**Product**
A left myoelectric prosthetic hand with five powered digits, complete with its forearm socket. Two muscle signals open and close it.

**Who needs it**
Adults who have lost a hand at mid-forearm. Orthopaedic clinics buy the hand, fit it and pay for its repairs.

**Goals**
- Each digit stops by itself when it meets the object.
- Change between key grip and three-finger pinch without help from the other hand.
- Hold a grip without draining the battery.
- A knocked or forced finger must not break.
- A technician changes a finger with hand tools in 30 minutes.

**Targets**
- Tip force on every open digit: 4.8 N steady, 8.4 N in short pulses.
- Full closing in 1.5 s.
- Carry a 4 kg bag on four hooked fingers.
- 16 hours and 200 grips on one battery.
- Wrist to middle fingertip: 190 mm at most. Across the knuckles, without the thumb: 80 mm at most.
- Complete prosthesis: 700 g at most.

**Must fit**
- Quick-disconnect wrist of the 40 mm size, turned by hand, with coaxial contacts (6 A, 10 A briefly).
- Skin electrodes 27 x 18 mm, 6 to 8.4 V.
- Exchangeable battery pack 30 x 42 x 14 mm, 7.4 V, 800 mAh. The wearer is never connected to a charger.
- A stump that ends 128 mm behind the wrist; its shape differs for each wearer.

**Environment**
Daily wear under a cosmetic glove, which keeps out dirt and splashes. Sweat inside the socket.

**Volume and cost**
100 a year. A premium product: function and repair come before price.

**Maker**
A small medical-device firm with machining, sheet-metal work, printing, rubber moulding and assembly. Suppliers offer casting, plastics moulding, gear cutting, heat treatment, grinding, coating, wire forming and electronics.

The designer's answer:

**What the hand has to carry**

Three loads size it. The first is the tip force of 4.8 N, or 8.4 N in pulses, on an open digit. The second is the bag: 4 kg is 39 N, about 10 N a finger, or 20 N if one finger takes half. The third is the knock, which has no upper limit, so something must yield on purpose.

The battery sets a fourth condition. Five small drives take about 4.5 A in a grip. Holding that grip on current would empty 800 mAh in 11 minutes, so the drive must lock itself.

**Where the motors go**

One choice is to put every motor in the palm and run cords to the fingers. Six motors of 10 mm side by side take 60 mm, which the 80 mm limit allows. But the board must then lie behind them, which thickens the palm, and a failed drive cannot be changed together with its finger.

I put a motor in the first segment of each digit instead. A finger is then a unit with one plug, and it stops when its own current rises. The index, middle and ring fingers and the thumb take a motor 17 mm long. The little finger takes one of 15 mm. The sixth motor, also 15 mm, lies across the palm and turns the thumb. A thumb turned by hand would save it, but would need the other hand.

**A worm that walks round a fixed wheel**

The worm lies 7.5 mm from the knuckle axis and climbs round a 19-tooth bronze wheel that stands still in the finger's base. With the 96:1 gearhead the ratio is 1824:1, so the long motor's free speed of 31,300 rpm gives 103 degrees/s.

Spur or bevel gears would lose less, but would need a brake. The worm's lead angle is atan(0.5/5.5) = 5.2 degrees. With the friction of its collar and journals it holds down to a friction of 0.05.

The long motor gives 0.82 N m at the joint and 1.40 N m in pulses, after friction. The short one gives 0.72 and 1.26 N m. The worm slides on the gearhead's flatted shaft, so two bronze guides take its thrust and the gearhead takes none.

**The part that gives way**

A shear pin would leave the wearer without a finger until the next visit. Here the wheel sits on a hardened hub with 0.025 mm of interference and slips. The fit presses with about 156 MPa, so at a friction of 0.1 it slips at 0.1 x 156 x π x 5²/2 x 3.15 = 1.9 N m. That is above the drive's 1.4 N m while the friction stays above 0.073, so each pair's slip is to be measured before it is built in. The wheel has teeth all round, so it still meshes after a slip.

The price is a fit paired to 0.002 mm and no adjustment. A worn wheel is changed with its hub.

**Bending the outer joint**

A motor of its own leaves little room for a soft tip: even the short drive would reach 38.5 mm past the outer joint, and that segment is 41 to 48 mm long. A cord pulls one way only, and its return spring would eat tip force.

Two bowed strips of 0.8 mm spring steel cross from the base's back to the outer segment's palm side. They turn the outer joint 1.3 times as fast as the knuckle at the start, and from 10 to about 125 degrees over the knuckle's 102.

This coupling costs force. On the middle finger, the longest, the tip's lever grows from 93.5 mm to 93.5 + 1.3 x 43 = 149 mm. The drive still gives 0.82/0.149 = 5.5 N, and 9.4 N in pulses.

**Five digits inside 80 mm**

The finger base is a bulb 17.6 mm wide, so the knuckles stand 18 mm apart and fan out by 4.5 degrees. The little finger sits 20 mm lower on its own arm, splayed by 9 degrees. The row measures 71 mm across.

The first segment is 11 mm wide over flats, round a 10.04 mm motor seat. That leaves 0.48 mm of wall at the flats.

The thumb uses the same base, drive and outer segment. It stands on a swivel that turns through 100 degrees, from beside the palm to opposite the fingers.

**Metal pieces at a hundred hands a year**

Die-casting tools would not pay at 500 finger bases a year. Frame, bases, tubes and outer segments are milled from 7075-T6. The flat plates are laser-cut from 1.5 mm sheet of the same alloy. Milling asks for inside corners with a radius, and the tube's seats for motor, nut and worm are stepped on one axis so that they are cut from its open end.

Worms, hubs and pins are stainless 420, hardened and ground. Wheels, guides and sleeves are phosphor bronze. The wheels are hobbed straight across and run in on their worms. The silicone fingertips are pressed in a mould and snap onto a grooved core.

**A socket for one arm**

The stump's shape is new each time, so a moulding tool is out. The outer shell and the inner cup are printed in PETG. The cup's two wings spring over the elbow's condyles and hold the prosthesis on. The shell carries the wrist, the battery box and a switch that cuts all drives.

**Leads past moving joints**

Each digit's flat motor lead runs inside the tube and round the knuckle. Its slack lies in a bow beside the wheel and winds on the hub's drum as the finger shuts. A shield on the hub keeps it off the teeth.

Supply and muscle signals pass the wrist through the coaxial plug to one board in the palm. The board measures each motor's current and there are no position sensors, so the drives find their end stops by current and find them again after a slip. Five digits draw 7.7 A in pulses: above the contacts' 6 A, below their short-time 10 A. The thumb is turned between grips, so that its current does not add to this.

**Building and repairing it**

Guide, worm, nut and gearmotor go into the tube from its open end, and a lid shuts it. One bronze sleeve through the outer joint pins the lid; with it pressed out and the set screw loosened, the motor comes free. The base, rods and outer segment are riveted together first, then the tube slides in from the back and the knuckle pin closes the joint.

Three fingers stand on pegs under one knuckle bar. To change one, the technician takes off the back cover (two screws), pulls the plug and removes the bar (twelve screws).

**Check against the brief**

- Tip force: met by calculation, 5.5 N and 9.4 N on the middle finger, the worst digit. What the glove takes of this is to be measured.
- Closing time: the little finger is slowest, 102/88 = 1.2 s. That is at the motor's free speed, and the glove slows it; to be timed.
- 4 kg bag: 20 N on one finger, 50 mm from its knuckle, is 1.0 N m against a slip at 1.9 N m. The wings are estimated to hold 70 N against 45 N for bag and prosthesis. To be tested.
- Forced finger: the wheel slips at about 1.9/0.149 = 13 N on a straight tip pushed toward its back. From the fully open pose it gives only a degree or so before the tube lands on the base, which takes the rest. A knock from the side has no such release on the four fingers; their knuckles take it. The thumb's swivel slips, but not at the ends of its turn, where it lands on the frame. All three miss the goal: before release, each digit's base must get a sprung seat that gives backward and sideways at a load above those of grip and bag. The model does not have these seats yet. No spring has travel for every knock, so the hardest one that a digit must stand is to be set first, and tested. This may cost some length and breadth. The rods are worst off when the finger is nearly shut, at an estimated 1000 MPa of the 1200 they bear. To be tested.
- Battery: 16 h at 22 mA takes 350 mAh, and 200 grips of 1.5 s at 4.5 A take 375 mAh, together 725 of 800. The margin is small, and pulses, opening and the pack's ageing are not in the sum, so the target stays open. To be tested with a worn pack; if it falls short, the controller must sleep between signals.
- Holding without current: met by calculation while the friction stays above 0.05; to be tested with fresh grease and shaking.
- Stopping on the object: provided by the current limit of each drive; to be tested on soft objects.
- Change of grip: the thumb turns under power. One muscle opens the hand and the other closes it; with the hand open, tensing both briefly at once turns the thumb to the other grip. To be tested with wearers.
- Length: 169 mm of 190. Breadth: 71 mm of 80. To be checked again with the sprung seats.
- Mass: 550 g is budgeted; the long socket and the quick-disconnect may bring it to about 605 g. Both are estimates without the glove and the sprung seats, for which 95 g of the 700 g are left. Whether that is enough is to be weighed; if not, frame and shell must be lightened.
- Wrist, electrodes, pack and stump: met in size, with a 40 mm wrist ring, electrodes of 27 x 18 mm, a pocket of 30.2 x 42.2 x 14 mm and a cup whose hollow begins 128 mm behind the wrist. The full pack gives the electrodes 8.4 V; the drives must stop before it sags below 6 V, and that cut-off is still to be set. The pack comes out to be charged, and the arm has no charging socket.
- Finger change: screwdrivers only; to be timed. One bar for three fingers is the slow part.
- Sweat and daily wear: not shown. The cup is PETG and the electrodes are sealed, but the plugs behind the cup are not; they must get seals, which the model does not have yet. At 200 grips a day, leads and worms work 73,000 times a year. Both need an endurance test before release.
- Cost: not costed.

The knuckles have no seals and rely on the glove. A torn glove lets grit into the worm drives, so the instructions must tell the wearer to have it changed at once.

design.py (build123d, millimetres) builds the pieces and their assembly, and ends with product, the parts list, where each made piece names the folder of its shop programs. Its other words: bodies: what moves as one, the first standing still; joins: how the copies of a body hold; joints: a tree, each at 0 in the pose drawn; loops: pins that close a linkage; couples: gears, screws, belts and cables; cables: drawn only; order: each copy with the way it comes from, and how far; show: about six seconds of the product at work; stands: false if it is held, hung or bolted down; mounted: what a wall, door or bench holds; yearly: how many are made in a year; spec: the ratings, loads, sizes and flows of such a product; drives: what moves each axis; tools: tool points with their payload. Part 1 of 3:

FILE: design.py
"""Myoelectric prosthetic hand, left, with six motors, on its forearm socket.

Hand frame: z runs up the hand from the socket's end, x from thumb to little finger, and the palm faces -y.
Digit frame: origin on the knuckle's axis, which is x; z runs along the open digit and y toward its back.
"""
import math
from collections import namedtuple

from build123d import *


# ---- Worm drive, the same for all six motors
MODULE, TEETH, WORM_PITCH_D, BACKLASH = 0.5, 19, 5.5, 0.03
TOOTH_GAIN = 0.1  # the bronze teeth are so much thicker than standard, and the steel thread as much thinner
CENTRES = (MODULE * TEETH + WORM_PITCH_D) / 2
LEAD = math.pi * MODULE
LEAD_ANGLE = math.degrees(math.atan(MODULE / WORM_PITCH_D))  # with its collar, the worm holds a grip without current down to a friction of 0.05
WORM_D, WORM_ROOT_D = WORM_PITCH_D + 2 * MODULE, WORM_PITCH_D - 2.5 * MODULE
WORM_THREAD, WORM_COLLAR, COLLAR_D = 3, 3.55, 4.2  # half lengths of the thread and over the thrust collars
TAIL_D, TAIL_END, NECK_D, NECK_END = 2.5, -5.3, 3.2, 6.2  # the worm's two journals; the neck ends under the nut's slot
SHAFT_D, SHAFT_FLAT, SHAFT_END, D_BORE_FLOOR = 2, 0.75, 3.2, 3  # the gearhead's shaft slides in the worm, so no thrust reaches it
SECTOR_WIDTH, SECTOR_BORE, SLIP_FIT = 3.6, 5, 0.025  # this greased fit on the hub is the overload clutch
HUB_D, SHIELD_R, SHIELD_T, DRUM_D, DRUM_END = SECTOR_BORE + SLIP_FIT, 4.4, 0.7, 4, 3.5
TONGUE_WIDTH, TONGUE_END, TONGUE_PLAY, POCKET_X = 4, -8.2, 0.02, (0.4, 3.9)  # the hub's tongue in the base takes the torque
CHAMBER_D, CHAMBER_FLOOR, CHAMBER_END, SLOT_FLOOR = 7, -4.7, -5.5, 4.6
GUIDE_D, GUIDE_BOSS_D, GUIDE_FACE = 6.95, 4, 3.6
NUT_D, NUT_PITCH, NUT_SEAT, NUT_THREAD, NUT_TOP, NUT_SLOT = 8, 0.5, 4, 5.5, 7.4, (1.5, 1)  # M8 x 0.5
MOTOR_D, MOTOR_FRONT, GEARHEAD, LONG_MOTOR, SHORT_MOTOR = 10, 7.5, 16, 17, 15
SEAT_D, SET_SCREW_Z, SET_SCREW = 10.04, 10.5, 3  # an M2 set screw clamps the gearhead in its seat
RUN = 0.04  # play of a journal, taken off the shaft
LEAD_IN, SMALL_LEAD_IN = 0.3, 0.15  # chamfer of pins, sleeves, bores and tangs, and of the bores in thin sleeves
PIN_D, KNUCKLE_PIN = 3, 16.4
AXLE_D, PIN_HOLE, RUNNING_BORE = PIN_D - 0.01, 2.97, 3.02  # 3 f7 for the bushes; the undersize reamer makes the press fit
BUSH_D, BUSH_LENGTH, BUSH_FLANGE_D, BUSH_FLANGE, BUSH_SEAT = 4.5, 2, 7.5, 0.75, 4.8  # flanged bush 3 x 4.5 x 2
PRESS_FIT, THRUST_PLAY = 0.02, 0.04  # flanges and sleeves stand proud, so that forks run on them and not on aluminium

# ---- First segment
TUBE_R, FLANK, DOME_R = 5.8, 5.5, 3  # the rods lie close on a flat at each side
KEEL_Y, KEEL_R, LEAD_WAY_D = 4.3, 3.9, 6.1  # the lead runs beside the motor, in the keel
BARREL_R, BARREL_EDGE, THUMB_EDGE = 5.5, 2, 1.2
SLOT_X, SLOT_TOP, SLOT_R = (-3.55, 3.75), 5.6, 1.6  # it holds the guard, the sector and, behind the hub's shield, a lane for the lead
LEAD_HOLE, LEAD_HOLE_D, LEAD_HOLE_END, SCREW_NOTCH = (2.3, 2.1), 2.4, 9.5, 3.2  # from the lane into the keel; the set screw starts on a flat
GUARD_R, GUARD_PLAY, GUARD_SIDE, GUARD_FOOT, GUARD_Y, GREASE_HOLE = 6.3, 0.05, 1.7, -4.7, (-2.2, 3.8), 2.5  # its hood ends at the first y, and its web at the second
WHEEL_ROOM_R, WHEEL_ROOM_X = 5.4, -1.9
SEAM_Z, SEAM_WIDTH, SEAM_DEPTH = 5.5, 0.4, 0.2  # round the back, where the knuckle's end meets the tube
LONG, SHORT, MIDDLE_Y = 50.5, 44.5, 9  # knuckle to middle joint: along the tube, and toward its back
NOSE_R = CENTRES + TUBE_R - MIDDLE_Y
MIDDLE_STOP, STOP_LAND, NOSE_TOP = 9, (1, 3.4), 5.1  # the straight finger leans on this land of the nose
THUMB_HUMP, THUMB_SHUT = 4.2, 114  # the thumb's tube is so much deeper, and folds less to hold the long motor
BELLY = ((KEEL_Y - KEEL_R - 0.3, 13, 20), (-BARREL_R, 1.3, 4.5))  # y, z and radius on the palm's side, from the keel to the barrel
THUMB_BELLY = ((KEEL_Y - KEEL_R - 0.3, 16, 20), (-7, 5.7, 1.5), (-BARREL_R, 2.9, 1.6))  # its chin stops the shut thumb on the clamp
LID_PLAY = 0.1

# ---- Finger base
BULB = ((-9, 0.5, 8.3), (-4, 0.8, 8.7), (1, 1.8, 8.8), (6, 3.7, 8.3), (10.5, 5.6, 6.9))  # z, y and radius of its round sections
BASE_HALF, GAP_HALF, ROD_GAP_HALF, GAP_MOUTH = BULB[0][2], 5.65, 6.45, 6.4  # the knuckle's flanges have 0.2 of end play in the gap
PIN_SPOT, RIVET_SPOT, RIVET_FACE = 4.2, 3.4, 7.4  # spot faces
DISH_D, DISH_FLOOR = 10, -6.7  # room in the floor for the guard
BASE_FRONT, BASE_BACK, BASE_FLOOR, BASE_SEAT, CHEEK_STEP = -5.5, 9, -5.7, -9, 2.2
TANG_FRONT, TANG_BACK, TANG_END, TANG_INNER, TANG_OUTER, TANG_PLAY = -3, 2, -14.3, 2.6, 7.4, 0.06
CLAMP_SCREW, TANG_SCREW = (4.5, -7.4), (5, -11.8)  # x and z of the M1.6 and M2 pairs
PEG_D, PEG_Y, PEG_HEIGHT = 2, 6.8, 1.5  # the peg under a base places it along its groove
LEAD_GROOVE, GROOVE_DEPTH, LANE_X = (-1, 3), 2.2, 3.1
LEAD_T, WIRE_D, POWER_WIRE_D = 0.6, 0.9, 1.4  # flat twin of 2 x 0.08 mm2; cores of 0.2 and 0.5 mm2

# ---- Crossed four-bar and end segment
ROD_FOOT, ROD_HEAD = (6, 5), (-4, 6)  # y and z of the rods' rivets on the base and on the end segment
KNUCKLE_RANGE, MIDDLE_OPEN, MIDDLE_SHUT = 102, 10, 126  # the neck meets the keel at 127
ROD_T, ROD_PLAY, EYE_D, EYE_BORE, EYE_BLEND, ROD_BEND_R = 0.8, 0.05, 4.2, 2.15, 1, 7
ROD_EDGES = ((-2, 22.5), (-0.5, 29.5))  # y at the eyes and slope of both edges: the rod is 1.5 deep at its ends and 3.1 at its crown
RIVET_D, RIVET_SHOULDER_D, RIVET_HEAD_D, RIVET_CONE, RIVET_SET = 1.5, 2.1, 3, 0.3, 0.3  # its inner head is a cone, flush in the rod's eye
ROD_X = ROD_GAP_HALF - ROD_PLAY - ROD_T / 2
FORK_HALF, FORK_R, LUG_R, RELIEF_R = 8.3, 3, 2.3, 1.6
DEFLECTOR_Y, DEFLECTOR_END = (0.5, FORK_R), NOSE_R + 0.25
NECK_SIDE, NECK_R, SHOULDER, CORE_D, CORE_END, CORE_GROOVE = 9.2, 3.8, 15.5, 7, 27, 19
CORE_Y = FORK_R - NECK_SIDE / 2
TIP_ROOT_R, TIP_R, TIP_ROUND, TIP_HOLLOW, TIP_GRIP = 4.8, 5.4, 8, 2, 0.2
TIP_LENGTHS = {"Small": 41, "Medium": 44, "Large": 48}  # middle joint to fingertip

# ---- Palm
PALM_X, PALM_HALF, PALM_BOTTOM, PALM_FRONT = 2, 25.5, 14, BASE_FRONT
PALM_LEFT, PALM_RIGHT = PALM_X - PALM_HALF, PALM_X + PALM_HALF
WAIST_X, EDGE_R = -19, 3  # the thumb's side is drawn in, and its edge is rounded
THUMB_SIDE = ((PALM_LEFT, 47, 12), (WAIST_X, 39, 8), (WAIST_X, 30, 8), (PALM_LEFT, 22, 4), (PALM_LEFT, 18, 4), (PALM_LEFT + 4, PALM_BOTTOM))  # x, z, radius
KNUCKLE_Z, FINGER_PITCH, FAN = 71.3, 18, 4.5
FAN_R = FINGER_PITCH / math.radians(FAN)
BACK_R, CROWN, COVER_T, COVER_TOP, COVER_SCREWS = 40, 18.6, 1, 63, (16.5, 60.5)  # two flush screws hold the cover
ROOM_X, ROOM_Z, RAIL_Z, RAIL_BACK, GROOVE_FLOOR = (-17.5, 23.5), (18.5, 58.7), 53.5, 4, 55.3
ROOM_FLOORS, ROOM_STEP, LEDGE = (-1.5, -3.5), 34, 6.5
PAD_LEFT, PAD_TOP, PAD_FRONT, PLATE_T = 2.5, 52, -13.5, 1.5
PAD_WINDOW = (16, 33, 43)  # left edge, bottom and top of the way for two leads
PLATE_SCREWS = ((5.5, 48.5, 2), (21, 48.5, 2), (12.5, 42, 1.6), (24.5, 18.5, 3))  # x, z, thread
BAR_BOTTOM, BAR_TOP = 53, -4.5  # its top edge, measured from each knuckle, stops the shut finger
LITTLE_AT, LITTLE_SPLAY = (37.3, PAD_FRONT - BASE_FRONT, 51), 9
ARM_BACK, ARM_SCREWS, ARM_SCREW_SEAT, ARM_PLATE_SCREW = 4, ((0, 19), (0.3, 33.5)), 33.8, (37.6, 27)
ARM_EDGE = ((31, 12, 4), (37, 17.5, 5), (38, 22, 1.6), (41.5, 22, 1), (41.5, 33, 12))  # ulnar outline: x, z, radius

# ---- Thumb
SWIVEL_AT, SWIVEL_R, SWIVEL_HALF = (-3, -15, 27), 4.2, 7.4
PIVOT_LUG_R, PIVOT_LUG, PIVOT_PIN = 4.4, 5.5, 26
THUMB_OUT, THUMB_UP, THUMB_RISE = 26, 4.5, 20  # its knuckle from the swivel's middle, and the base's angle
SWIVEL_BLOCK_HALF, SWIVEL_NECK = 7.5, (-2.2, SWIVEL_R)
SHROUD_R, HEEL_STOP = 6.2, 104  # the barrel's closed side, round the wheel; at this angle its heel lands on the frame's pad
NEST_PLAY, NEST_R, NEST_WALL_END = 0.05, 1.3, (-6.6, 2.8)  # the wheel's room in the barrel; x and y where its wall ends, short of the worm
HUB_HEAD_BORE, HUB_SHOULDER = 7, 2  # the cutter for the wheel's room passes the bore for the hub's head
SWIVEL_LEAD_WAY = ((0, 2.6), 2.8)  # its sides and its floor
LUG_GAP = 2 * SWIVEL_HALF + 0.2
TURN_RANGE, THUMB_RANGE, CLAMP_TOP = 100, 60, -3.5  # the clamp's top edge stops the thumb just past its range
TURN_SCREW_X = 19.5  # set screw of the swivel's motor, beside the wrist ring
THUMB_TURN, THUMB_FLEX = 50, 6.5
THUMB_LEAD_HOLE = (-13, 39)
GROMMET_HOLE, GROMMET_BORE, GROMMET_D, GROMMET_T, GROMMET_SINK = 5, 3, 8, 1.5, 0.5

# ---- Board
BOARD_AT, BOARD_SIZE, BOARD_T, BOARD_SCREW = (3, 2.5, 35.5), (40, 33), 1, (17, 13.5)
SOCKET_PITCH, SOCKET_ROWS, SIDE_SOCKET = 6.8, (13, -1.3), 13
MOTOR_SOCKETS = (*[(k * SOCKET_PITCH, SOCKET_ROWS[0], 0) for k in (1.5, 0.5, -1.5, -0.5)], *[(s * SIDE_SOCKET, SOCKET_ROWS[1], -90 * s) for s in (1, -1)])  # x, y and turn on the board, in the order of DRIVES
WRIST_SOCKET = (3, -7, 0)
BOARD_NOTCHES = (((-20, 2), (7, 8)), ((20, 3.5), (6, 5)), ((3, -16.5), (9, 7)))  # centre and size

# ---- Wrist: a quick-disconnect of the 40 mm size
RING_TOP_D, RING_WAIST_D, RING_FLANGE_D, RING_BOTTOM, RING_WEB, RING_BORE = 37, 36, 40, 0.3, 3.5, 30
PILOT_D, PILOT_HEIGHT, COAX_D, COAX_HEAD_D, WRIST_SCREW = 13, 1.5, 9, 11, 6.2
PLUG_WAY = ((-5.8, 5.8), (ROOM_FLOORS[0], 4.7))  # x and y of the slot in the frame that the supply plug passes
COUPLING_D, COUPLING_BORE, COUPLING_WEB, COUPLING_END = 28, 23, 2.5, -16
LOCK_BALLS, BALL_D, BALL_PROUD, BALL_Z = 12, 3, 0.6, -12  # the sprung balls that hold the hand in the insert's race
INSERT_D, INSERT_TOP, INSERT_BOTTOM, PLUG_DISC = 35, -5.5, -17.5, 1.5
DOG_D, DOG_R, DOG_LENGTH = 2.5, 15.4, 3.5  # two dogs under the insert take the wrist's torque
LAMINATION_D, LAMINATION_END, LAMINATION_BORE = 40, -21.5, 26
LOCK_THREAD, LOCK_BORE, LOCK_SLOT, THREAD_RELIEF = 36, 30.6, (3, 1), (-7.5, -6)  # M36 x 1

# ---- Socket, for an adult's forearm
SOCKET_CORNERS = ((22.3, 0), (32.1, -100, 300), (44.5, -178, 120), (45, -208))  # radius, z and blend of the shell's outside
SOCKET_WALL, SOCKET_LIP, LIP_BORE = 1.8, 1.2, 37.4
SWITCH_Z, SWITCH_FLAT, SWITCH_HOLE, BOX_Z, BOX_FLAT = -42, 3, 20, -90, 6  # each stands on a flat that is sunk so deep
FLAT_STEPS = (-26, -30, -54, -60, -120, -128)  # z of the flats' ends and of their ramps
LIMB = ((0, -128), (20, -131, 14), (28.5, -152, 40), (35.5, -190, 100), (37.5, -212, 60), (36, -235, 40), (31, -253, 8), (34, -263))  # it narrows again over the elbow's condyles
BRIM = ((-50, -212), (-24, -212, 10), (-12, -262, 13), (12, -262, 13), (24, -212, 5), (32, -212, 3), (34, -228, 3), (50, -228))  # y and z: two wings, cut free of the back wall, with room between them to bend the elbow
CUP_WALL, PRINT_PLAY, LINER_SCREW_Z, SPOT_FACE, RIB_Z, RIB_T, BOSS_WIDTH = 2, 0.25, -202, 0.3, (-124, -148, -156), 2.4, 7
BATTERY, PACK_R, BOX_WALL, BOX_FLANGE, BOX_SCREW = (30, 42, 14), 2, 1.2, (35, 58, 1.5), 25.8
ELECTRODE, ELECTRODE_Z, ELECTRODE_PROUD = (18, 27, 7.5), -166, 1.5  # its mount presses it so far into the limb
MOUNT_RIM, MOUNT_TAB, TAB_FREE = 1, (8, 45, 1.5), 3

X, Y, Z = Vector(1, 0, 0), Vector(0, 1, 0), Vector(0, 0, 1)
UP, DOWN = (Align.CENTER, Align.CENTER, Align.MIN), (Align.CENTER, Align.CENTER, Align.MAX)
SIDES = (-1, 1)
PITCHES = {1.6: 0.35, 2: 0.4, 2.5: 0.45, 3: 0.5}
Bore = namedtuple("Bore", "kind at along d depth")  # kind: drill, flat, ream, tap (depth of thread) or sink


# ---- Sketching


def side(x):
    """The plane at x, for sketches in y and z; it extrudes toward +x."""
    return Plane.YZ.offset(x)


def back(y):
    """The plane at y, for sketches in x and z; it extrudes toward the palm's side."""
    return Plane.XZ.offset(-y)


def level(z):
    return Plane.XY.offset(z)


def outline(plane, *corners):
    """A closed sketch through corners (a, b) or (a, b, radius)."""
    turn = sum(p[0] * q[1] - q[0] * p[1] for p, q in zip(corners, corners[1:] + corners[:1]))
    with BuildSketch(plane) as sketch:
        Polygon(*[c[:2] for c in corners][:: 1 if turn > 0 else -1], align=None)
        for a, b, radius in (c for c in corners if len(c) == 3):
            fillet(sketch.vertices().sort_by_distance((a, b, 0))[0], radius)
    return sketch.sketch


def window(plane, a, b, *radius):
    """A rectangle from a[0] to a[1] and from b[0] to b[1]."""
    return outline(plane, *[(a[i], b[j], *radius) for i, j in ((0, 0), (1, 0), (1, 1), (0, 1))])


def drill(bores):
    """Cuts holes into the part that is being built."""
    for kind, at, along, d, depth in bores:
        with Locations(Plane(origin=at, z_dir=along)):
            if kind == "sink":
                Cone(d / 2, d / 2 - depth, depth, align=UP, mode=Mode.SUBTRACT)
            else:
                Cylinder(d / 2, depth, align=UP, mode=Mode.SUBTRACT)
            if kind == "tap":
                Cylinder((d - PITCHES[d]) / 2, depth + 2 * PITCHES[d], align=UP, mode=Mode.SUBTRACT)


def with_lead_in(bore, size=LEAD_IN):
    return [bore, Bore("sink", bore.at, bore.along, round(bore.d + 2 * size, 2), size)]


def lined_bore(d, low, high):
    """A bore along z with a small chamfer at each end."""
    return [*with_lead_in(Bore("ream", (0, 0, high), -Z, d, high - low), SMALL_LEAD_IN), Bore("sink", (0, 0, low), Z, d + 2 * SMALL_LEAD_IN, SMALL_LEAD_IN)]


def polar(length, degrees):
    return length * math.cos(math.radians(degrees)), length * math.sin(math.radians(degrees))


def point(place, x, y, z):
    return (place * Pos(x, y, z)).position


def way(place, direction):
    return point(place, *direction) - place.position


def seen(place, x, z):
    """x and z in the palm of a point of a digit's base."""
    p = point(place, x, 0, z)
    return p.X, p.Z


def facing(at, direction):
    """The place of a screw, pin or bush whose own z points that way."""
    return Location(Plane(origin=at, z_dir=direction))


# ---- Skeleton


def rod_length(length):
    head = point(Pos(0, MIDDLE_Y, length) * Rot(MIDDLE_OPEN, 0, 0), 0, *ROD_HEAD)
    return (head - Vector(0, *ROD_FOOT)).length


def middle_angle(length, flex):
    """The middle joint's angle that the rods give at a knuckle angle."""
    foot = point(Rot(-flex, 0, 0), 0, *ROD_FOOT) - Vector(0, MIDDLE_Y, length)
    arm = math.hypot(*ROD_HEAD)
    between = math.acos((foot.length**2 + arm**2 - rod_length(length) ** 2) / (2 * foot.length * arm))
    return math.degrees(math.atan2(foot.Z, foot.Y) - between - math.atan2(ROD_HEAD[1], ROD_HEAD[0])) % 360


FINGERS = [Pos(PALM_X, 0, KNUCKLE_Z - FAN_R) * Rot(0, k * FAN, 0) * Pos(0, 0, FAN_R) for k in (-1, 0, 1)]
LITTLE = Pos(*LITTLE_AT) * Rot(0, LITTLE_SPLAY, 0)
THUMB = Pos(-THUMB_OUT, 0, THUMB_UP) * Rot(0, THUMB_RISE - 90, 0) * Rot(0, 0, 90)  # in the swivel
TURN_DRIVE = Location(Plane(origin=SWIVEL_AT, x_dir=-Z, z_dir=X))  # a digit's drive, laid across the palm


# ---- Worm drive


def worm_profile(stock=0):
    """Radius and z round the worm's blank; stock is left on the journals for grinding."""
    tail, neck, collar, crest = (TAIL_D - RUN) / 2 + stock, (NECK_D - RUN) / 2 + stock, COLLAR_D / 2, WORM_D / 2
    return [(tail - 0.2, TAIL_END), (tail, TAIL_END + 0.2), (tail, -WORM_COLLAR), (collar, -WORM_COLLAR), (collar, -WORM_THREAD), (crest, 0.5 - WORM_THREAD),
            (crest, WORM_THREAD - 0.5), (collar, WORM_THREAD), (collar, WORM_COLLAR), (neck, WORM_COLLAR), (neck, NECK_END - 0.2), (neck - 0.2, NECK_END)]


def groove_width(radius):
    return LEAD / 2 + TOOTH_GAIN + BACKLASH + 2 * (radius - WORM_PITCH_D / 2) * math.tan(math.radians(20))


WORM_PILOT = Bore("drill", (0, 0, NECK_END), -Z, 2 * SHAFT_FLAT, 4.5)


def make_worm():
    root, over = WORM_ROOT_D / 2, WORM_D / 2 + 0.1
    with BuildPart() as turn:
        with BuildLine() as path:
            Helix(LEAD, LEAD, root)
        sweep(outline(Plane.XZ, *[(r, s * groove_width(r) / 2) for r, s in ((root, -1), (over, -1), (over, 1), (root, 1))]), path.line, is_frenet=True)
    with BuildPart() as worm:
        revolve(outline(Plane.XZ, (0, TAIL_END), *worm_profile(), (0, NECK_END)), Axis.Z)
        for k in range(-3, 3):
            with Locations(Location((0, 0, k * LEAD), (0, 0, -90))):
                add(turn.part, mode=Mode.SUBTRACT)
        with BuildSketch(level(D_BORE_FLOOR)):  # D bore for the gearhead's shaft
            Circle((SHAFT_D + RUN) / 2)
            split(bisect_by=Plane.YZ.offset(SHAFT_FLAT + RUN / 2), keep=Keep.BOTTOM)
        extrude(amount=NECK_END, mode=Mode.SUBTRACT)
        drill([WORM_PILOT])
    return worm.part


def make_sector():
    """A whole wheel of CuSn8 R540, so that it still meshes after it has slipped. Paired with its hub to 0.002, it slips at 1.8 to 2.1 N m with a friction of 0.1: 410 MPa at most in a tooth's root.
    A finger or the thumb's swivel that is knocked, or forced without power, gives way there. The teeth are hobbed straight across and run in on their worm with MoS2 grease, which beds a throat"""
    pitch_r = MODULE * TEETH / 2
    base_r, root_r, tip_r = pitch_r * math.cos(math.radians(20)), pitch_r - 1.25 * MODULE, pitch_r + MODULE
    involute = lambda r: math.tan(math.acos(base_r / r)) - math.acos(base_r / r)
    half = lambda r: math.degrees((LEAD / 2 + TOOTH_GAIN) / (2 * pitch_r) + involute(pitch_r) - involute(r))
    foot = 1.15 * half(base_r)  # the hob's corner widens each tooth at its root
    radii = [base_r + (tip_r - base_r) * k / 4 for k in range(5)]
    twist = math.degrees(SECTOR_WIDTH * math.tan(math.radians(LEAD_ANGLE)) / pitch_r)
    with BuildPart() as sector:
        with BuildSketch(level(-SECTOR_WIDTH / 2)) as wheel:
            with BuildLine():
                for k in range(TEETH):
                    a = 360 * k / TEETH - twist / 2
                    for s in SIDES:
                        Line(polar(root_r, a + s * foot), polar(base_r, a + s * half(base_r)))
                        Spline(*[polar(r, a + s * half(r)) for r in radii])
                    Line(polar(tip_r, a - half(tip_r)), polar(tip_r, a + half(tip_r)))
                    Line(polar(root_r, a + foot), polar(root_r, a + 360 / TEETH - foot))
            make_face()
        add(Solid.extrude_linear_with_rotation(wheel.sketch.face(), (0, 0, 0), (0, 0, SECTOR_WIDTH), twist))
        drill(lined_bore(SECTOR_BORE, -SECTOR_WIDTH / 2, SECTOR_WIDTH / 2))
    return sector.part


def make_sector_hub():
    """It stands still on the knuckle pin, clocked by its tongue. Its shield keeps the lead off the teeth, and the lead winds on its drum."""
    half = SECTOR_WIDTH / 2
    with BuildPart() as hub:
        revolve(outline(Plane.XZ, (0, -half), (HUB_D / 2 - LEAD_IN, -half), (HUB_D / 2, LEAD_IN - half), (HUB_D / 2, half), (DRUM_D / 2, half), (DRUM_D / 2, DRUM_END), (0, DRUM_END)), Axis.Z)
        with BuildSketch(level(half)) as shield:
            Circle(SHIELD_R)
            Rectangle(TONGUE_WIDTH, -TONGUE_END, align=(Align.MIN, Align.MAX))
            fillet(shield.vertices().sort_by_distance((0, -SHIELD_R, 0))[0], RELIEF_R)
            chamfer(shield.vertices().group_by(Axis.Y)[0], LEAD_IN)
        extrude(amount=SHIELD_T)
        drill(lined_bore(RUNNING_BORE, -half, DRUM_END))
    return hub.part


HUB_HEAD_D, HUB_HALF = HUB_HEAD_BORE + SLIP_FIT, LUG_GAP / 2 - THRUST_PLAY
SWIVEL_HUB_PROFILE = [(HUB_D / 2 - LEAD_IN, -HUB_HALF), (HUB_D / 2, LEAD_IN - HUB_HALF), (HUB_D / 2, HUB_SHOULDER), (HUB_HEAD_D / 2 - LEAD_IN, HUB_SHOULDER),
                      (HUB_HEAD_D / 2, HUB_SHOULDER + LEAD_IN), (HUB_HEAD_D / 2, HUB_HALF - LEAD_IN), (HUB_HEAD_D / 2 - LEAD_IN, HUB_HALF)]


def make_swivel_hub():
    """It is pressed through the swivel's barrel and its sector, and turns on the pivot pin. Both ends of the barrel hold it fast, and the sector slips on it as in a finger."""
    with BuildPart() as hub:
        revolve(outline(Plane.XZ, (0, -HUB_HALF), *SWIVEL_HUB_PROFILE, (0, HUB_HALF)), Axis.Z)
        drill(lined_bore(RUNNING_BORE, -HUB_HALF, HUB_HALF))
    return hub.part


def make_middle_sleeve():
    """One bearing through both walls of the tube; it pins the lid, and is pressed out to change the motor."""
    half = ROD_GAP_HALF - THRUST_PLAY
    with BuildPart() as sleeve:
        Cylinder((BUSH_D + PRESS_FIT) / 2, 2 * half)
        chamfer(sleeve.edges().filter_by(GeomType.CIRCLE), LEAD_IN)
        drill(lined_bore(RUNNING_BORE, -half, half))
    return sleeve.part


GUIDE_PROFILE = [(GUIDE_BOSS_D / 2 - 0.25, CHAMBER_END), (GUIDE_BOSS_D / 2 - 0.05, CHAMBER_END + 0.2), (GUIDE_BOSS_D / 2 - 0.05, CHAMBER_FLOOR),
                 (GUIDE_D / 2 - LEAD_IN, CHAMBER_FLOOR), (GUIDE_D / 2, CHAMBER_FLOOR + LEAD_IN), (GUIDE_D / 2, -GUIDE_FACE)]
NUT_CORE_R = NUT_D / 2 - LEAD_IN
NUT_PROFILE = [(GUIDE_D / 2 - 0.15, GUIDE_FACE), (GUIDE_D / 2, GUIDE_FACE + 0.15), (GUIDE_D / 2, NUT_SEAT), (NUT_CORE_R, NUT_SEAT), (NUT_CORE_R, NUT_THREAD - LEAD_IN),
               (NUT_D / 2, NUT_THREAD), (NUT_D / 2, NUT_TOP - LEAD_IN), (NUT_CORE_R, NUT_TOP)]


def make_worm_guide():
    with BuildPart() as guide:
        revolve(outline(Plane.XZ, (TAIL_D / 2, CHAMBER_END), *GUIDE_PROFILE, (TAIL_D / 2, -GUIDE_FACE)), Axis.Z)
    return guide.part


def make_thrust_nut():
    """The upper guide carries the thrust of a grip. Screwed home on its shoulder, it leaves the worm 0.1 of end play."""
    with BuildPart() as nut:
        revolve(outline(Plane.XZ, (NECK_D / 2, GUIDE_FACE), *NUT_PROFILE, (NECK_D / 2, NUT_TOP)), Axis.Z)
        with Locations((0, 0, NUT_TOP)):
            Box(2 * NUT_D, *NUT_SLOT, align=DOWN, mode=Mode.SUBTRACT)
    return nut.part


def make_gearmotor(motor=LONG_MOTOR):
    r, seam, rear = MOTOR_D / 2, MOTOR_FRONT + GEARHEAD, MOTOR_FRONT + GEARHEAD + motor
    with BuildPart() as case:
        revolve(outline(Plane.XZ, (SHAFT_D / 2 + 0.02, MOTOR_FRONT), (r - 0.3, MOTOR_FRONT), (r, MOTOR_FRONT + 0.3), (r, seam - 0.3), (r - 0.3, seam), (r, seam + 0.3),
                        (r, rear - 0.3), (r - 0.3, rear), (0, rear), (0, MOTOR_FRONT + 4), (SHAFT_D / 2 + 0.02, MOTOR_FRONT + 4)), Axis.Z)
        extrude(window(level(rear - 2.5), (-1, 1), (-r - 0.95, 1 - r)), 2)  # terminal block
    return case.part


def make_short_gearmotor():
    return make_gearmotor(SHORT_MOTOR)


def make_gearmotor_shaft():
    with BuildPart() as shaft:
        with Locations((0, 0, SHAFT_END)):
            Cylinder(SHAFT_D / 2, MOTOR_FRONT + 3.98 - SHAFT_END, align=UP)
        extrude(window(level(MOTOR_FRONT - 0.1), (SHAFT_FLAT, SHAFT_D), (-SHAFT_D, SHAFT_D)), -MOTOR_FRONT, mode=Mode.SUBTRACT)
    return shaft.part


def drive_bores(place, mouth):
    """Motor seat, thread and core for the thrust nut, worm chamber and the hole for the guide's boss, all on one axis."""
    top, down = point(place, 0, CENTRES, mouth), way(place, -Z)
    return [*[Bore("flat", top, down, d, mouth - floor) for d, floor in ((SEAT_D, MOTOR_FRONT), (NUT_D, NUT_THREAD - 1.5 * NUT_PITCH), (NUT_D - NUT_PITCH, NUT_SEAT), (CHAMBER_D, CHAMBER_FLOOR))],
            Bore("drill", point(place, 0, CENTRES, CHAMBER_END), -down, GUIDE_BOSS_D, 1)]


def make_hinge_bush():
    """Origin under the flange, which is its stop."""
    r, end = BUSH_D / 2, BUSH_FLANGE - BUSH_LENGTH
    with BuildPart() as bush:
        revolve(outline(Plane.XZ, (RUNNING_BORE / 2, end), (r - 0.2, end), (r, end + LEAD_IN), (r, 0), (BUSH_FLANGE_D / 2, 0), (BUSH_FLANGE_D / 2, BUSH_FLANGE, 0.15),
                        (RUNNING_BORE / 2 + 0.2, BUSH_FLANGE), (RUNNING_BORE / 2, BUSH_FLANGE - 0.2)), Axis.Z)
    return bush.part


def make_knuckle_pin(length=KNUCKLE_PIN):
    with BuildPart() as pin:
        Cylinder(AXLE_D / 2, length, align=UP)
        chamfer(pin.edges().filter_by(GeomType.CIRCLE), LEAD_IN)
    return pin.part


def make_pivot_pin():
    return make_knuckle_pin(PIVOT_PIN)


# ---- Digit


def base_screws(place, *kinds):
    """Where a base's pairs of screws lie in the palm: x, z and thread."""
    return [(*seen(place, s * x, z), d) for (x, z), d in ((CLAMP_SCREW, 1.6), (TANG_SCREW, 2)) if d in kinds for s in SIDES]


def peg_hole(place):
    return with_lead_in(Bore("drill", point(place, 0, PEG_Y, BASE_SEAT), way(place, -Z), PEG_D + 0.1, PEG_HEIGHT + 0.3))


KNUCKLE_BORES = [*[Bore("flat", (s * (BASE_HALF + 1), *at), -s * X, d, BASE_HALF + 1 - face) for s in SIDES for at, d, face in (((0, 0), PIN_SPOT, KNUCKLE_PIN / 2), (ROD_FOOT, RIVET_SPOT, RIVET_FACE))],
                 Bore("ream", (KNUCKLE_PIN / 2, 0, 0), -X, PIN_HOLE, KNUCKLE_PIN), *[Bore("sink", (s * KNUCKLE_PIN / 2, 0, 0), -s * X, PIN_HOLE + 2 * LEAD_IN, LEAD_IN) for s in SIDES]]
BASE_BORES = [*[Bore("drill", (s * RIVET_FACE, *ROD_FOOT), -s * X, RIVET_D, RIVET_FACE - ROD_GAP_HALF) for s in SIDES],
              *[Bore("tap", (s * CLAMP_SCREW[0], BASE_FRONT, CLAMP_SCREW[1]), Y, 1.6, 4.2) for s in SIDES],
              *[Bore("tap", (s * TANG_SCREW[0], TANG_FRONT, TANG_SCREW[1]), Y, 2, TANG_BACK - TANG_FRONT) for s in SIDES]]


def make_finger_base():
    """A bulb, flat only where the palm's plate lies on it, with a gap for the tube."""
    tang_back, flare = TANG_BACK - TANG_PLAY, 2
    with BuildPart() as base:
        for z, y, radius in BULB:
            with BuildSketch(level(z)), Locations((0, y)):
                Circle(radius)
        loft()
        split(bisect_by=back(BASE_FRONT), keep=Keep.BOTTOM)
        extrude(outline(level(BASE_FLOOR), *[(s * x, y) for s in SIDES for x, y in ((GAP_HALF, BASE_FRONT), (GAP_HALF, GAP_MOUTH), (GAP_HALF + flare, GAP_MOUTH + 4 * flare))[::s]]), 20, mode=Mode.SUBTRACT)  # the tube comes in from the back
        extrude(window(level(CHEEK_STEP), (-ROD_GAP_HALF, ROD_GAP_HALF), (BASE_FRONT, 2 * BASE_BACK)), 10, mode=Mode.SUBTRACT)
        with Locations((0, 0, DISH_FLOOR + DISH_D / 2)):
            Sphere(DISH_D / 2, mode=Mode.SUBTRACT)
        extrude(window(level(TONGUE_END), POCKET_X, (-TONGUE_PLAY, TONGUE_WIDTH + TONGUE_PLAY), 1.3), 5, mode=Mode.SUBTRACT)
        for s in SIDES:
            extrude(outline(side(s * TANG_INNER), (TANG_FRONT, BASE_SEAT), (TANG_FRONT, TANG_END + LEAD_IN), (TANG_FRONT + LEAD_IN, TANG_END), (tang_back - LEAD_IN, TANG_END),
                            (tang_back, TANG_END + LEAD_IN), (tang_back, BASE_SEAT)), s * (TANG_OUTER - TANG_INNER))
        with Locations((0, PEG_Y, BASE_SEAT)):
            Cylinder(PEG_D / 2, PEG_HEIGHT, align=DOWN)
        extrude(window(level(BASE_SEAT), LEAD_GROOVE, (BASE_FRONT - 2, BASE_FRONT + GROOVE_DEPTH), 1.3), 5, mode=Mode.SUBTRACT)
        drill([*KNUCKLE_BORES, *BASE_BORES])
    return base.part


def nose_waste(plane, shut):
    """What is cut off the tube's end and its lid, about the middle joint: the deflector stops on the land, swings round the arc and folds down on the slope."""
    y, z = polar(20, shut + 90)
    land = [tuple(point(Rot(MIDDLE_STOP, 0, 0), 0, across, DEFLECTOR_END))[1:] for across in STOP_LAND]
    tangent = polar(NOSE_R, math.degrees(math.atan2(*land[0][::-1]) + math.acos(NOSE_R / math.hypot(*land[0]))))
    with BuildSketch(plane) as waste:
        with BuildLine():
            Polyline(tangent, *land, (NOSE_R + 0.3, 2.5), (NOSE_R + 0.3, 0), (12, 0), (12, 12), (y, 12), (y, z), polar(NOSE_R, shut + 90))
            RadiusArc(polar(NOSE_R, shut + 90), tangent, NOSE_R)
        make_face()
        fillet(waste.vertices().sort_by_distance((y / 5, z / 5, 0))[0], RELIEF_R)
    return waste.sketch


def egg(plane, big, small):
    """The section of tube and keel."""
    y, x = polar(1, math.degrees(math.acos((big - small) / (CENTRES - KEEL_Y))))
    with BuildSketch(plane) as section:
        with BuildLine():
            ThreePointArc((big * x, CENTRES - big * y), (0, CENTRES + big), (-big * x, CENTRES - big * y))
            ThreePointArc((small * x, KEEL_Y - small * y), (0, KEEL_Y - small), (-small * x, KEEL_Y - small * y))
            for s in SIDES:
                Line((s * big * x, CENTRES - big * y), (s * small * x, KEEL_Y - small * y))
        make_face()
    return section.sketch


SET_SCREW_Y = CENTRES - MOTOR_D / 2 - SET_SCREW
TUBE_SCREW = Bore("tap", (0, SET_SCREW_Y, SET_SCREW_Z), Y, 2, SET_SCREW)


def tube_bores(length):
    mouth = length + NOSE_TOP
    return [Bore("flat", (0, KEEL_Y, mouth), -Z, LEAD_WAY_D, mouth - MOTOR_FRONT), *drive_bores(Location(), mouth), TUBE_SCREW,
            Bore("flat", (*LEAD_HOLE, SLOT_TOP - 1), Z, LEAD_HOLE_D, LEAD_HOLE_END - SLOT_TOP + 1), *[Bore("flat", (s * FLANK, 0, 0), -s * X, BUSH_FLANGE_D + 0.1, FLANK - BUSH_SEAT) for s in SIDES],
            Bore("ream", (FLANK, 0, 0), -X, BUSH_D, 2 * FLANK), Bore("ream", (FLANK, MIDDLE_Y, length), -X, BUSH_D, 2 * FLANK)]


def make_finger_tube(length=LONG, hump=0, shut=MIDDLE_SHUT, belly=BELLY, edge=BARREL_EDGE):
    top = length + NOSE_TOP + 1
    with BuildPart() as knuckle:  # barrel, with flanks that run out along the tube
        extrude(outline(side(-FLANK), (-BARREL_R, -BARREL_R - 1, BARREL_R - 0.1), (CENTRES - 1, -BARREL_R + 1.5), (CENTRES - 1, length - 12), *belly), 2 * FLANK)
        fillet([e for e in knuckle.edges().filter_by_position(Axis.Y, -2 * BARREL_R, CENTRES - 1.1) if abs(abs(e.center().X) - FLANK) < 0.01], edge)
    with BuildPart() as tube:
        with BuildSketch(level(CHAMBER_END)):
            with Locations((0, CENTRES + hump / 2)):
                SlotOverall(2 * TUBE_R + hump, 2 * TUBE_R, rotation=90) if hump else Circle(TUBE_R, mode=Mode.ADD)
        extrude(amount=top - CHAMBER_END)
        fillet(tube.edges().group_by(Axis.Z)[0], DOME_R)
        extrude(egg(level(BARREL_R - 2), TUBE_R, KEEL_R), top - BARREL_R + 2)
        Box(2 * FLANK, 4 * top, 4 * top, mode=Mode.INTERSECT)
        add(knuckle.part)
        extrude(nose_waste(Plane(origin=(-10, MIDDLE_Y, length), x_dir=Y, z_dir=X), shut), 20, mode=Mode.SUBTRACT)
        if hump:
            extrude(outline(side(-10), (MIDDLE_Y + NOSE_R + 0.3, length), (MIDDLE_Y + NOSE_R + hump + 1, length - hump - 0.7), (MIDDLE_Y + NOSE_R + hump + 1, length)), 20, mode=Mode.SUBTRACT)
        extrude(window(back(SLOT_FLOOR), SLOT_X, (-12, SLOT_TOP), SLOT_R), 13, mode=Mode.SUBTRACT)
        extrude(window(back(SET_SCREW_Y), (-SCREW_NOTCH / 2, SCREW_NOTCH / 2), (SET_SCREW_Z - SCREW_NOTCH / 2, top), SCREW_NOTCH / 2 - 0.05), 8, mode=Mode.SUBTRACT)
        with BuildSketch(level(SEAM_Z)):
            with Locations((0, CENTRES - 1)):
                Rectangle(3 * TUBE_R, 3 * TUBE_R, align=(Align.CENTER, Align.MIN))
            with Locations((0, CENTRES + hump - TUBE_R)):
                SlotCenterToCenter(2 * TUBE_R, 2 * (TUBE_R - SEAM_DEPTH), rotation=90, mode=Mode.SUBTRACT)
        extrude(amount=SEAM_WIDTH, mode=Mode.SUBTRACT)
        drill(tube_bores(length))
    return tube.part


def make_little_tube():
    return make_finger_tube(SHORT)


def make_thumb_tube():
    return make_finger_tube(SHORT, THUMB_HUMP, THUMB_SHUT, THUMB_BELLY, THUMB_EDGE)


GUARD_BORES = [Bore("drill", (WHEEL_ROOM_X, 0, 0), -X, PIN_D + 0.1, WHEEL_ROOM_X - SLOT_X[0]), Bore("drill", (0, -GUARD_R, 0), Y, GREASE_HOLE, GUARD_R - WHEEL_ROOM_R + 0.3)]


def make_wheel_guard():
    """A slice of a ball that closes the knuckle over the sector. Its web sits on the knuckle pin, and the end of the tube's slot keeps it from turning."""
    left, high, (hood_end, web_end) = SLOT_X[0] + GUARD_PLAY, SLOT_TOP - GUARD_PLAY, GUARD_Y
    section = outline(back(0), (left, GUARD_FOOT), (GUARD_SIDE, GUARD_FOOT), (GUARD_SIDE, high), (left, high, SLOT_R))
    with BuildPart() as guard:
        Sphere(GUARD_R)
        extrude(section, GUARD_R + 1, mode=Mode.INTERSECT)
        extrude(section, -web_end)
        with BuildSketch(side(WHEEL_ROOM_X)):
            Circle(WHEEL_ROOM_R)
            with Locations((hood_end, 0)):
                Rectangle(2 * GUARD_R, 3 * GUARD_R, align=(Align.MIN, Align.CENTER))
        extrude(amount=GUARD_R, mode=Mode.SUBTRACT)
        drill(GUARD_BORES)
    return guard.part


LID_BORES = [Bore("drill", (TUBE_R, 0, 0), -X, BUSH_D + 0.1, 2 * TUBE_R)]


def make_lid(motor=SHORT_MOTOR, shut=MIDDLE_SHUT):
    """It shuts the tube's end; the sleeve of the middle joint pins it. Origin on that joint."""
    depth = SHORT - MOTOR_FRONT - GEARHEAD - motor - 0.2
    with BuildPart() as lid:
        with BuildSketch(level(-depth)):
            with Locations((0, CENTRES - MIDDLE_Y)):
                Circle(SEAT_D / 2 - LID_PLAY)
            with Locations((0, KEEL_Y - MIDDLE_Y)):
                Circle(LEAD_WAY_D / 2 - LID_PLAY)
        extrude(amount=depth + NOSE_TOP + 1)
        extrude(nose_waste(side(-10), shut), 20, mode=Mode.SUBTRACT)
        drill(LID_BORES)
    return lid.part


def make_thumb_lid():
    return make_lid(LONG_MOTOR, THUMB_SHUT)


FORK_BORES = [Bore("drill", (FORK_HALF, 0, 0), -X, 2.1, 2 * FORK_HALF), *[Bore("drill", (s * FORK_HALF, *ROD_HEAD), -s * X, RIVET_D, FORK_HALF - ROD_GAP_HALF) for s in SIDES],
              *[Bore("sink", (s * FORK_HALF, 0, 0), -s * X, 4.5, 1.25) for s in SIDES], Bore("drill", (0, CORE_Y, CORE_END), -Z, 4.5, 9)]


def make_end_segment():
    """Fork, deflector and the core for the fingertip. Origin on the middle joint."""
    inner, outer = DEFLECTOR_Y
    along, across = polar(1, MIDDLE_SHUT - 90)
    folded = lambda y: (MIDDLE_Y - KEEL_Y + KEEL_R + 0.2 - y * across) / along  # z of the face that folds down on the keel
    with BuildPart() as segment:
        with BuildSketch(side(-FORK_HALF)):
            Circle(FORK_R)
            with Locations(ROD_HEAD):
                Circle(LUG_R)
            with Locations((outer - 1, 8)):
                Circle(1)
            make_hull()
        extrude(amount=2 * FORK_HALF)
        extrude(outline(back(outer), (-FORK_HALF, 6), (FORK_HALF, 6), (FORK_HALF, 9, 2), (1, SHOULDER), (-1, SHOULDER), (-FORK_HALF, 9, 2)), outer - inner)
        extrude(window(level(10), (-NECK_SIDE / 2, NECK_SIDE / 2), (outer - NECK_SIDE, outer), NECK_R), SHOULDER - 10)
        with Locations((0, CORE_Y, SHOULDER)):
            Cylinder(CORE_D / 2, CORE_END - SHOULDER, align=UP)
        chamfer(segment.edges().group_by(Axis.Z)[-1], 0.5)
        with Locations((0, CORE_Y, CORE_GROOVE)):  # the fingertip's bead snaps in here
            Torus(CORE_D / 2 + 1.7, 2.1, mode=Mode.SUBTRACT)
        extrude(outline(side(-ROD_GAP_HALF), (5, -5), (5, DEFLECTOR_END), (inner, DEFLECTOR_END), (inner, folded(inner)), (-7, folded(-7)), (-7, -5)), 2 * ROD_GAP_HALF, mode=Mode.SUBTRACT)
        drill([Bore("flat", (s * (ROD_GAP_HALF - 1), inner, DEFLECTOR_END - 1), Y, 2 * RELIEF_R, outer) for s in SIDES])  # corner reliefs
        drill(FORK_BORES)
        with Locations((0, CORE_Y, CORE_END - FORK_BORES[-1].depth)):  # the drill's point
            Cone(0, FORK_BORES[-1].d / 2, 1.35, align=DOWN, mode=Mode.SUBTRACT)
    return segment.part


def make_fingertip(length):
    """Silicone of 80 Shore A, stretched by 6 % on the core. Origin on the core's axis, level with the middle joint."""
    bore, widest = CORE_D / 2 - TIP_GRIP, length - TIP_ROUND
    with BuildPart() as tip:
        with BuildSketch(Plane.XZ):
            with BuildLine():
                Polyline((0, length), (0, widest), (TIP_HOLLOW - 0.8, widest - 0.8), (TIP_HOLLOW, CORE_END), (bore, CORE_END), (bore, CORE_GROOVE + 1))
                ThreePointArc((bore, CORE_GROOVE + 1), (bore - 0.3, CORE_GROOVE), (bore, CORE_GROOVE - 1))
                Polyline((bore, CORE_GROOVE - 1), (bore, SHOULDER), (TIP_ROOT_R - 0.4, SHOULDER), (TIP_ROOT_R, SHOULDER + 0.6), (TIP_R, widest))
                Spline((TIP_R, widest), (TIP_R - 1.3, length - 2), (0, length), tangents=((0, 1), (-1, 0)))
            make_face()
        revolve(axis=Axis.Z)
    return tip.part


def make_small_fingertip():
    return make_fingertip(TIP_LENGTHS["Small"])


def make_medium_fingertip():
    return make_fingertip(TIP_LENGTHS["Medium"])


def make_large_fingertip():
    return make_fingertip(TIP_LENGTHS["Large"])


AXLE_BORES = [Bore("tap", (0, 0, s * ROD_GAP_HALF), -s * Z, 2, 3.8) for s in SIDES]


def make_middle_axle():
    with BuildPart() as axle:
        Cylinder(AXLE_D / 2, 2 * ROD_GAP_HALF)
        chamfer(axle.edges().filter_by(GeomType.CIRCLE), 0.15)
        drill(AXLE_BORES)
    return axle.part


def rivet_profile(face):
    """Radius and z of shank, shoulder and inner head, from the cheek's outer face."""
    shoulder, end = ROD_GAP_HALF - face, ROD_X - ROD_T / 2 - face
    return [(RIVET_D / 2, shoulder), (RIVET_SHOULDER_D / 2, shoulder), (RIVET_SHOULDER_D / 2, end + RIVET_CONE), (RIVET_SHOULDER_D / 2 + RIVET_CONE, end)]


def make_rod_rivet(face=FORK_HALF, tail=((RIVET_HEAD_D / 2, RIVET_SET), (RIVET_HEAD_D / 2, 0), (RIVET_D / 2, 0))):
    """A rod's eye turns on its shoulder, captive under the inner head. Origin on the cheek's outer face."""
    profile = rivet_profile(face)
    with BuildPart() as rivet:
        revolve(outline(Plane.XZ, (0, tail[0][1]), *tail, *profile, (0, profile[-1][1])), Axis.Z)
    return rivet.part


def make_short_rivet():
    return make_rod_rivet(RIVET_FACE)


def rod_bores(length):
    return [bore for z in (0, rod_length(length)) for bore in with_lead_in(Bore("drill", (-ROD_T / 2, 0, z), X, EYE_BORE, ROD_T), RIVET_CONE)]


def make_rod(length=LONG):
    """A bow of hardened spring strip with closed eyes; its ends are alike, so that it serves either side with its countersinks toward the tube.
    A grip pulls it straighter; a push on the finger's back bends it further. Open or shut, the sector slips before the rod sets or buckles."""
    span = rod_length(length)
    with BuildPart() as rod:
        with BuildSketch(side(-ROD_T / 2)) as shape:
            with BuildLine():
                for y, slope in ROD_EDGES:
                    bow = span / (2 * math.sin(math.radians(slope))) - ROD_BEND_R
                    edge = JernArc((y, 0), (0, 1), ROD_BEND_R, -slope)
                    edge = JernArc(edge @ 1, edge % 1, bow, 2 * slope)
                    JernArc(edge @ 1, edge % 1, ROD_BEND_R, -slope)
                for z in (0, span):
                    Line(*[(y, z) for y, _ in ROD_EDGES])
            make_face()
            with Locations((0, 0), (0, span)):
                Circle(EYE_D / 2)
            fillet([shape.vertices().sort_by_distance((ROD_EDGES[1][0], z, 0))[0] for z in (EYE_D / 2, span - EYE_D / 2)], EYE_BLEND)
        extrude(amount=ROD_T)
        drill(rod_bores(length))
    return rod.part


def make_short_rod():
    return make_rod(SHORT)


# ---- Palm


def knuckle_line(z):
    """The arched line across the palm that lies at z in each finger's base, from right to left."""
    drop = lambda x: KNUCKLE_Z - FAN_R + (FAN_R + z - abs(x - PALM_X) * math.sin(math.radians(FAN))) / math.cos(math.radians(FAN))
    bend = (FAN_R + z) * math.tan(math.radians(FAN / 2))
    return [(x, drop(x)) for x in (PALM_RIGHT, PALM_X + bend, PALM_X - bend, PALM_LEFT)]


CLEARANCE = {1.6: 1.8, 2: 2.2, 2.5: 2.7, 3: 3.2}
CUT_CLEARANCE = {1.6: 2, 2: 2.4, 3: 3.4}  # in laser-cut plates
THREAD_DEPTH = {1.6: 4.2, 2: 4.3, 3: 5.5}  # under the ulnar plate
LUG_TOP = SWIVEL_AT[2] + LUG_GAP / 2 + PIVOT_LUG
BAR_SCREWS = [screw for finger in FINGERS for screw in base_screws(finger, 1.6, 2)]
BOARD = Location(Plane(origin=BOARD_AT, x_dir=-X, z_dir=Y))
BOARD_HOLES = [(a * BOARD_SCREW[0], b * BOARD_SCREW[1]) for a in SIDES for b in SIDES]
WRIST_HOLES = [(a * WRIST_SCREW, b * WRIST_SCREW) for a in SIDES for b in SIDES]
TURN_SCREW = (TURN_SCREW_X, SWIVEL_AT[1] + CENTRES, SWIVEL_AT[2] - MOTOR_D / 2 - SET_SCREW)
GROMMET_SEAT = Bore("flat", (THUMB_LEAD_HOLE[0], PALM_FRONT, THUMB_LEAD_HOLE[1]), Y, GROMMET_D + 0.3, GROMMET_SINK)

FRAME_BORES = [*[Bore("tap", (x, PAD_FRONT, z), Y, d, THREAD_DEPTH[d]) for x, z, d in PLATE_SCREWS],
               *[Bore("drill", (x, PALM_FRONT, z), Y, CLEARANCE[d], TANG_FRONT - PALM_FRONT) for x, z, d in BAR_SCREWS if d == 2],
               Bore("drill", GROMMET_SEAT.at, Y, GROMMET_HOLE, GROMMET_SINK + GROMMET_T),
               *[Bore("tap", point(BOARD, x, y, 0), -Y, 2, 4) for x, y in BOARD_HOLES],
               *[Bore("tap", (PALM_X, CROWN, z), -Y, 1.6, 4.8) for z in COVER_SCREWS],
               *[Bore("tap", (PALM_RIGHT, y, z), -X, 2, 4.5) for y, z in ARM_SCREWS],
               *[Bore("tap", (x, y, PALM_BOTTOM), Z, 2.5, 5.3) for x, y in WRIST_HOLES],
               *with_lead_in(Bore("flat", (0, 0, PALM_BOTTOM), Z, PILOT_D, PILOT_HEIGHT + 0.1)),
               Bore("flat", (*TURN_SCREW[:2], PALM_BOTTOM), Z, 2.5, TURN_SCREW[2] - 1 - PALM_BOTTOM), Bore("tap", (*TURN_SCREW[:2], TURN_SCREW[2] - 1), Z, 2, SET_SCREW + 1)]
FRAME_DRIVE = drive_bores(TURN_DRIVE, PALM_RIGHT - SWIVEL_AT[0])
FRAME_BORES.append(with_lead_in(FRAME_DRIVE[0])[1])
FRAME_PIN_HOLES = [*with_lead_in(Bore("ream", (*SWIVEL_AT[:2], PALM_BOTTOM), Z, PIN_HOLE, LUG_TOP - PALM_BOTTOM)), *[bore for finger in FINGERS for bore in peg_hole(finger)]]


def make_palm_frame():
    x, y, z = SWIVEL_AT
    (left, right), (low, high), (shallow, deep) = ROOM_X, ROOM_Z, ROOM_FLOORS
    ledges = (BOARD_AT[2] - BOARD_SCREW[1] + LEDGE / 2, BOARD_AT[2] + BOARD_SCREW[1] - LEDGE / 2)
    with BuildPart() as frame:
        extrude(outline(back(CROWN + 1), (PALM_RIGHT, PALM_BOTTOM), *knuckle_line(BASE_SEAT), *THUMB_SIDE), CROWN + 1 - PALM_FRONT)
        fillet([e for e in frame.edges().group_by(Axis.Y)[0] if e.bounding_box().max.X < WAIST_X + 0.1], EDGE_R)
        with Locations((PALM_X, CROWN - BACK_R, 0)):
            Cylinder(BACK_R, 100, align=UP, mode=Mode.INTERSECT)
        extrude(outline(back(PALM_FRONT), (PAD_LEFT, PALM_BOTTOM), (PALM_RIGHT, PALM_BOTTOM), (PALM_RIGHT, PAD_TOP), (PAD_LEFT, PAD_TOP, 2)), PALM_FRONT - PAD_FRONT)  # pad over the thumb's motor
        extrude(window(back(PALM_FRONT), (x + CHAMBER_END, PAD_LEFT), (PALM_BOTTOM, LUG_TOP)), PALM_FRONT - y - SLOT_FLOOR)  # its worm chamber
        for bottom in (PALM_BOTTOM, LUG_TOP - PIVOT_LUG):  # lugs for the swivel
            extrude(outline(level(bottom), (x - PIVOT_LUG_R, y + SLOT_FLOOR), (x - PIVOT_LUG_R, y - PIVOT_LUG_R, 4.3), (x + PIVOT_LUG_R, y - PIVOT_LUG_R, 4.3),
                            (x + PIVOT_LUG_R, PAD_FRONT), (PAD_LEFT, PAD_FRONT), (PAD_LEFT, y + SLOT_FLOOR)), PIVOT_LUG)
        extrude(window(back(RAIL_BACK), ROOM_X, ROOM_Z, 2.2), -CROWN, mode=Mode.SUBTRACT)  # room for the board
        extrude(window(back(BOARD_AT[1]), ROOM_X, (low, RAIL_Z), 2.2), -5, mode=Mode.SUBTRACT)
        a, b = left + LEDGE, right - LEDGE
        extrude(outline(back(shallow), (a, low, 2.2), (b, low, 2.2), (b, ledges[0], 2), (right, ledges[0], 2.2), (right, ledges[1], 2.2), (b, ledges[1], 2), (b, RAIL_Z, 2.2),
                        (a, RAIL_Z, 2.2), (a, ledges[1], 2), (left, ledges[1], 2.2), (left, ledges[0], 2.2), (a, ledges[0], 2)), -5, mode=Mode.SUBTRACT)
        extrude(outline(back(deep), (left, ROOM_STEP, 2.2), (right, ROOM_STEP, 2.2), (right, ledges[1], 2.2), (b, ledges[1], 2), (b, RAIL_Z, 2.2),
                        (a, RAIL_Z, 2.2), (a, ledges[1], 2), (left, ledges[1], 2.2)), -5, mode=Mode.SUBTRACT)
        extrude(window(back(shallow), (PAD_WINDOW[0], right), PAD_WINDOW[1:], 2.2), 20, mode=Mode.SUBTRACT)  # way for the little finger's and the swivel's leads
        extrude(window(back(PALM_FRONT), (right - 3, PALM_RIGHT), (PAD_WINDOW[1], PAD_WINDOW[1] + 4.5)), 20, mode=Mode.SUBTRACT)
        extrude(window(level(GROOVE_FLOOR), (PALM_LEFT, PALM_RIGHT), (TANG_FRONT, TANG_BACK)), 10, mode=Mode.SUBTRACT)  # groove for the three tangs
        for finger in FINGERS:  # each finger's lead passes between the prongs of its tang
            middle = seen(finger, 0, TANG_SCREW[1])[0]
            extrude(window(back(RAIL_BACK + 1), (middle - 2.3, middle + 2.3), (GROOVE_FLOOR, KNUCKLE_Z), 2.1), 12, mode=Mode.SUBTRACT)
        extrude(window(level(PALM_BOTTOM), *PLUG_WAY, 2.1), low + 0.5 - PALM_BOTTOM, mode=Mode.SUBTRACT)
        drill([*FRAME_BORES, *FRAME_DRIVE, *FRAME_PIN_HOLES, GROMMET_SEAT])
    return frame.part


def plate(corners, screws, y):
    """A flat plate on the palm's side, lying against y."""
    with BuildPart() as sheet:
        extrude(outline(back(y), *corners), PLATE_T)
        drill([Bore("drill", (x, y, z), -Y, CUT_CLEARANCE[d], PLATE_T) for x, z, d in screws])
    return sheet.part


BAR_CORNERS = [(PALM_LEFT, BAR_BOTTOM, 1), (PALM_RIGHT, BAR_BOTTOM, 1), *knuckle_line(BAR_TOP)]
ULNAR_SCREWS = [*PLATE_SCREWS, (*ARM_PLATE_SCREW, 1.6), *base_screws(LITTLE, 1.6)]
HEEL_X, HEEL_Z = SWIVEL_AT[0] + SHROUD_R + 0.4, [SWIVEL_AT[2] + s * (SWIVEL_HALF + 0.4) for s in SIDES]  # a notch in the plate leaves the pad bare for the swivel's heel
PLATE_TOE = SWIVEL_AT[0] + PIVOT_LUG_R + 0.1  # below it the plate is set against the swivel's lug, which keeps the notch clear of the heel
HEEL_NOTCH = [(PAD_LEFT, HEEL_Z[1]), (HEEL_X, HEEL_Z[1], 0.5), (HEEL_X, HEEL_Z[0], 0.5), (PLATE_TOE, HEEL_Z[0], 0.5), (PLATE_TOE, PALM_BOTTOM + 0.2, 0.5)]
ULNAR_CORNERS = [*HEEL_NOTCH, (17, PALM_BOTTOM + 0.2, 4), (21, ARM_EDGE[0][1], 4), *ARM_EDGE, (*seen(LITTLE, BASE_HALF, BASE_SEAT), 4), (*seen(LITTLE, BASE_HALF, BAR_TOP), 1),
                 (PALM_RIGHT, seen(LITTLE, -BASE_HALF - 1, BAR_TOP)[1], 0.8), (PALM_RIGHT, PAD_TOP, 1.5), (PAD_LEFT, PAD_TOP, 2)]
CLAMP_SCREWS = base_screws(Location(), 1.6, 2)
CLAMP_CORNERS = [(s * SWIVEL_BLOCK_HALF, z, 1) for s, z in ((-1, TANG_END), (1, TANG_END), (1, CLAMP_TOP), (-1, CLAMP_TOP))]


def make_knuckle_bar():
    """It ties the three bases to the frame and covers their leads."""
    return plate(BAR_CORNERS, BAR_SCREWS, PALM_FRONT)


def make_ulnar_plate():
    return plate(ULNAR_CORNERS, ULNAR_SCREWS, PAD_FRONT)


def make_thumb_clamp():
    return plate(CLAMP_CORNERS, CLAMP_SCREWS, BASE_FRONT)


LITTLE_SCREW_SEAT, ARM_CHANNEL = LITTLE_AT[1] + TANG_BACK + 4, 1.5
ARM_MOTOR_ROOM = SWIVEL_AT[0] + MOTOR_FRONT + GEARHEAD + SHORT_MOTOR + 0.5 - PALM_RIGHT
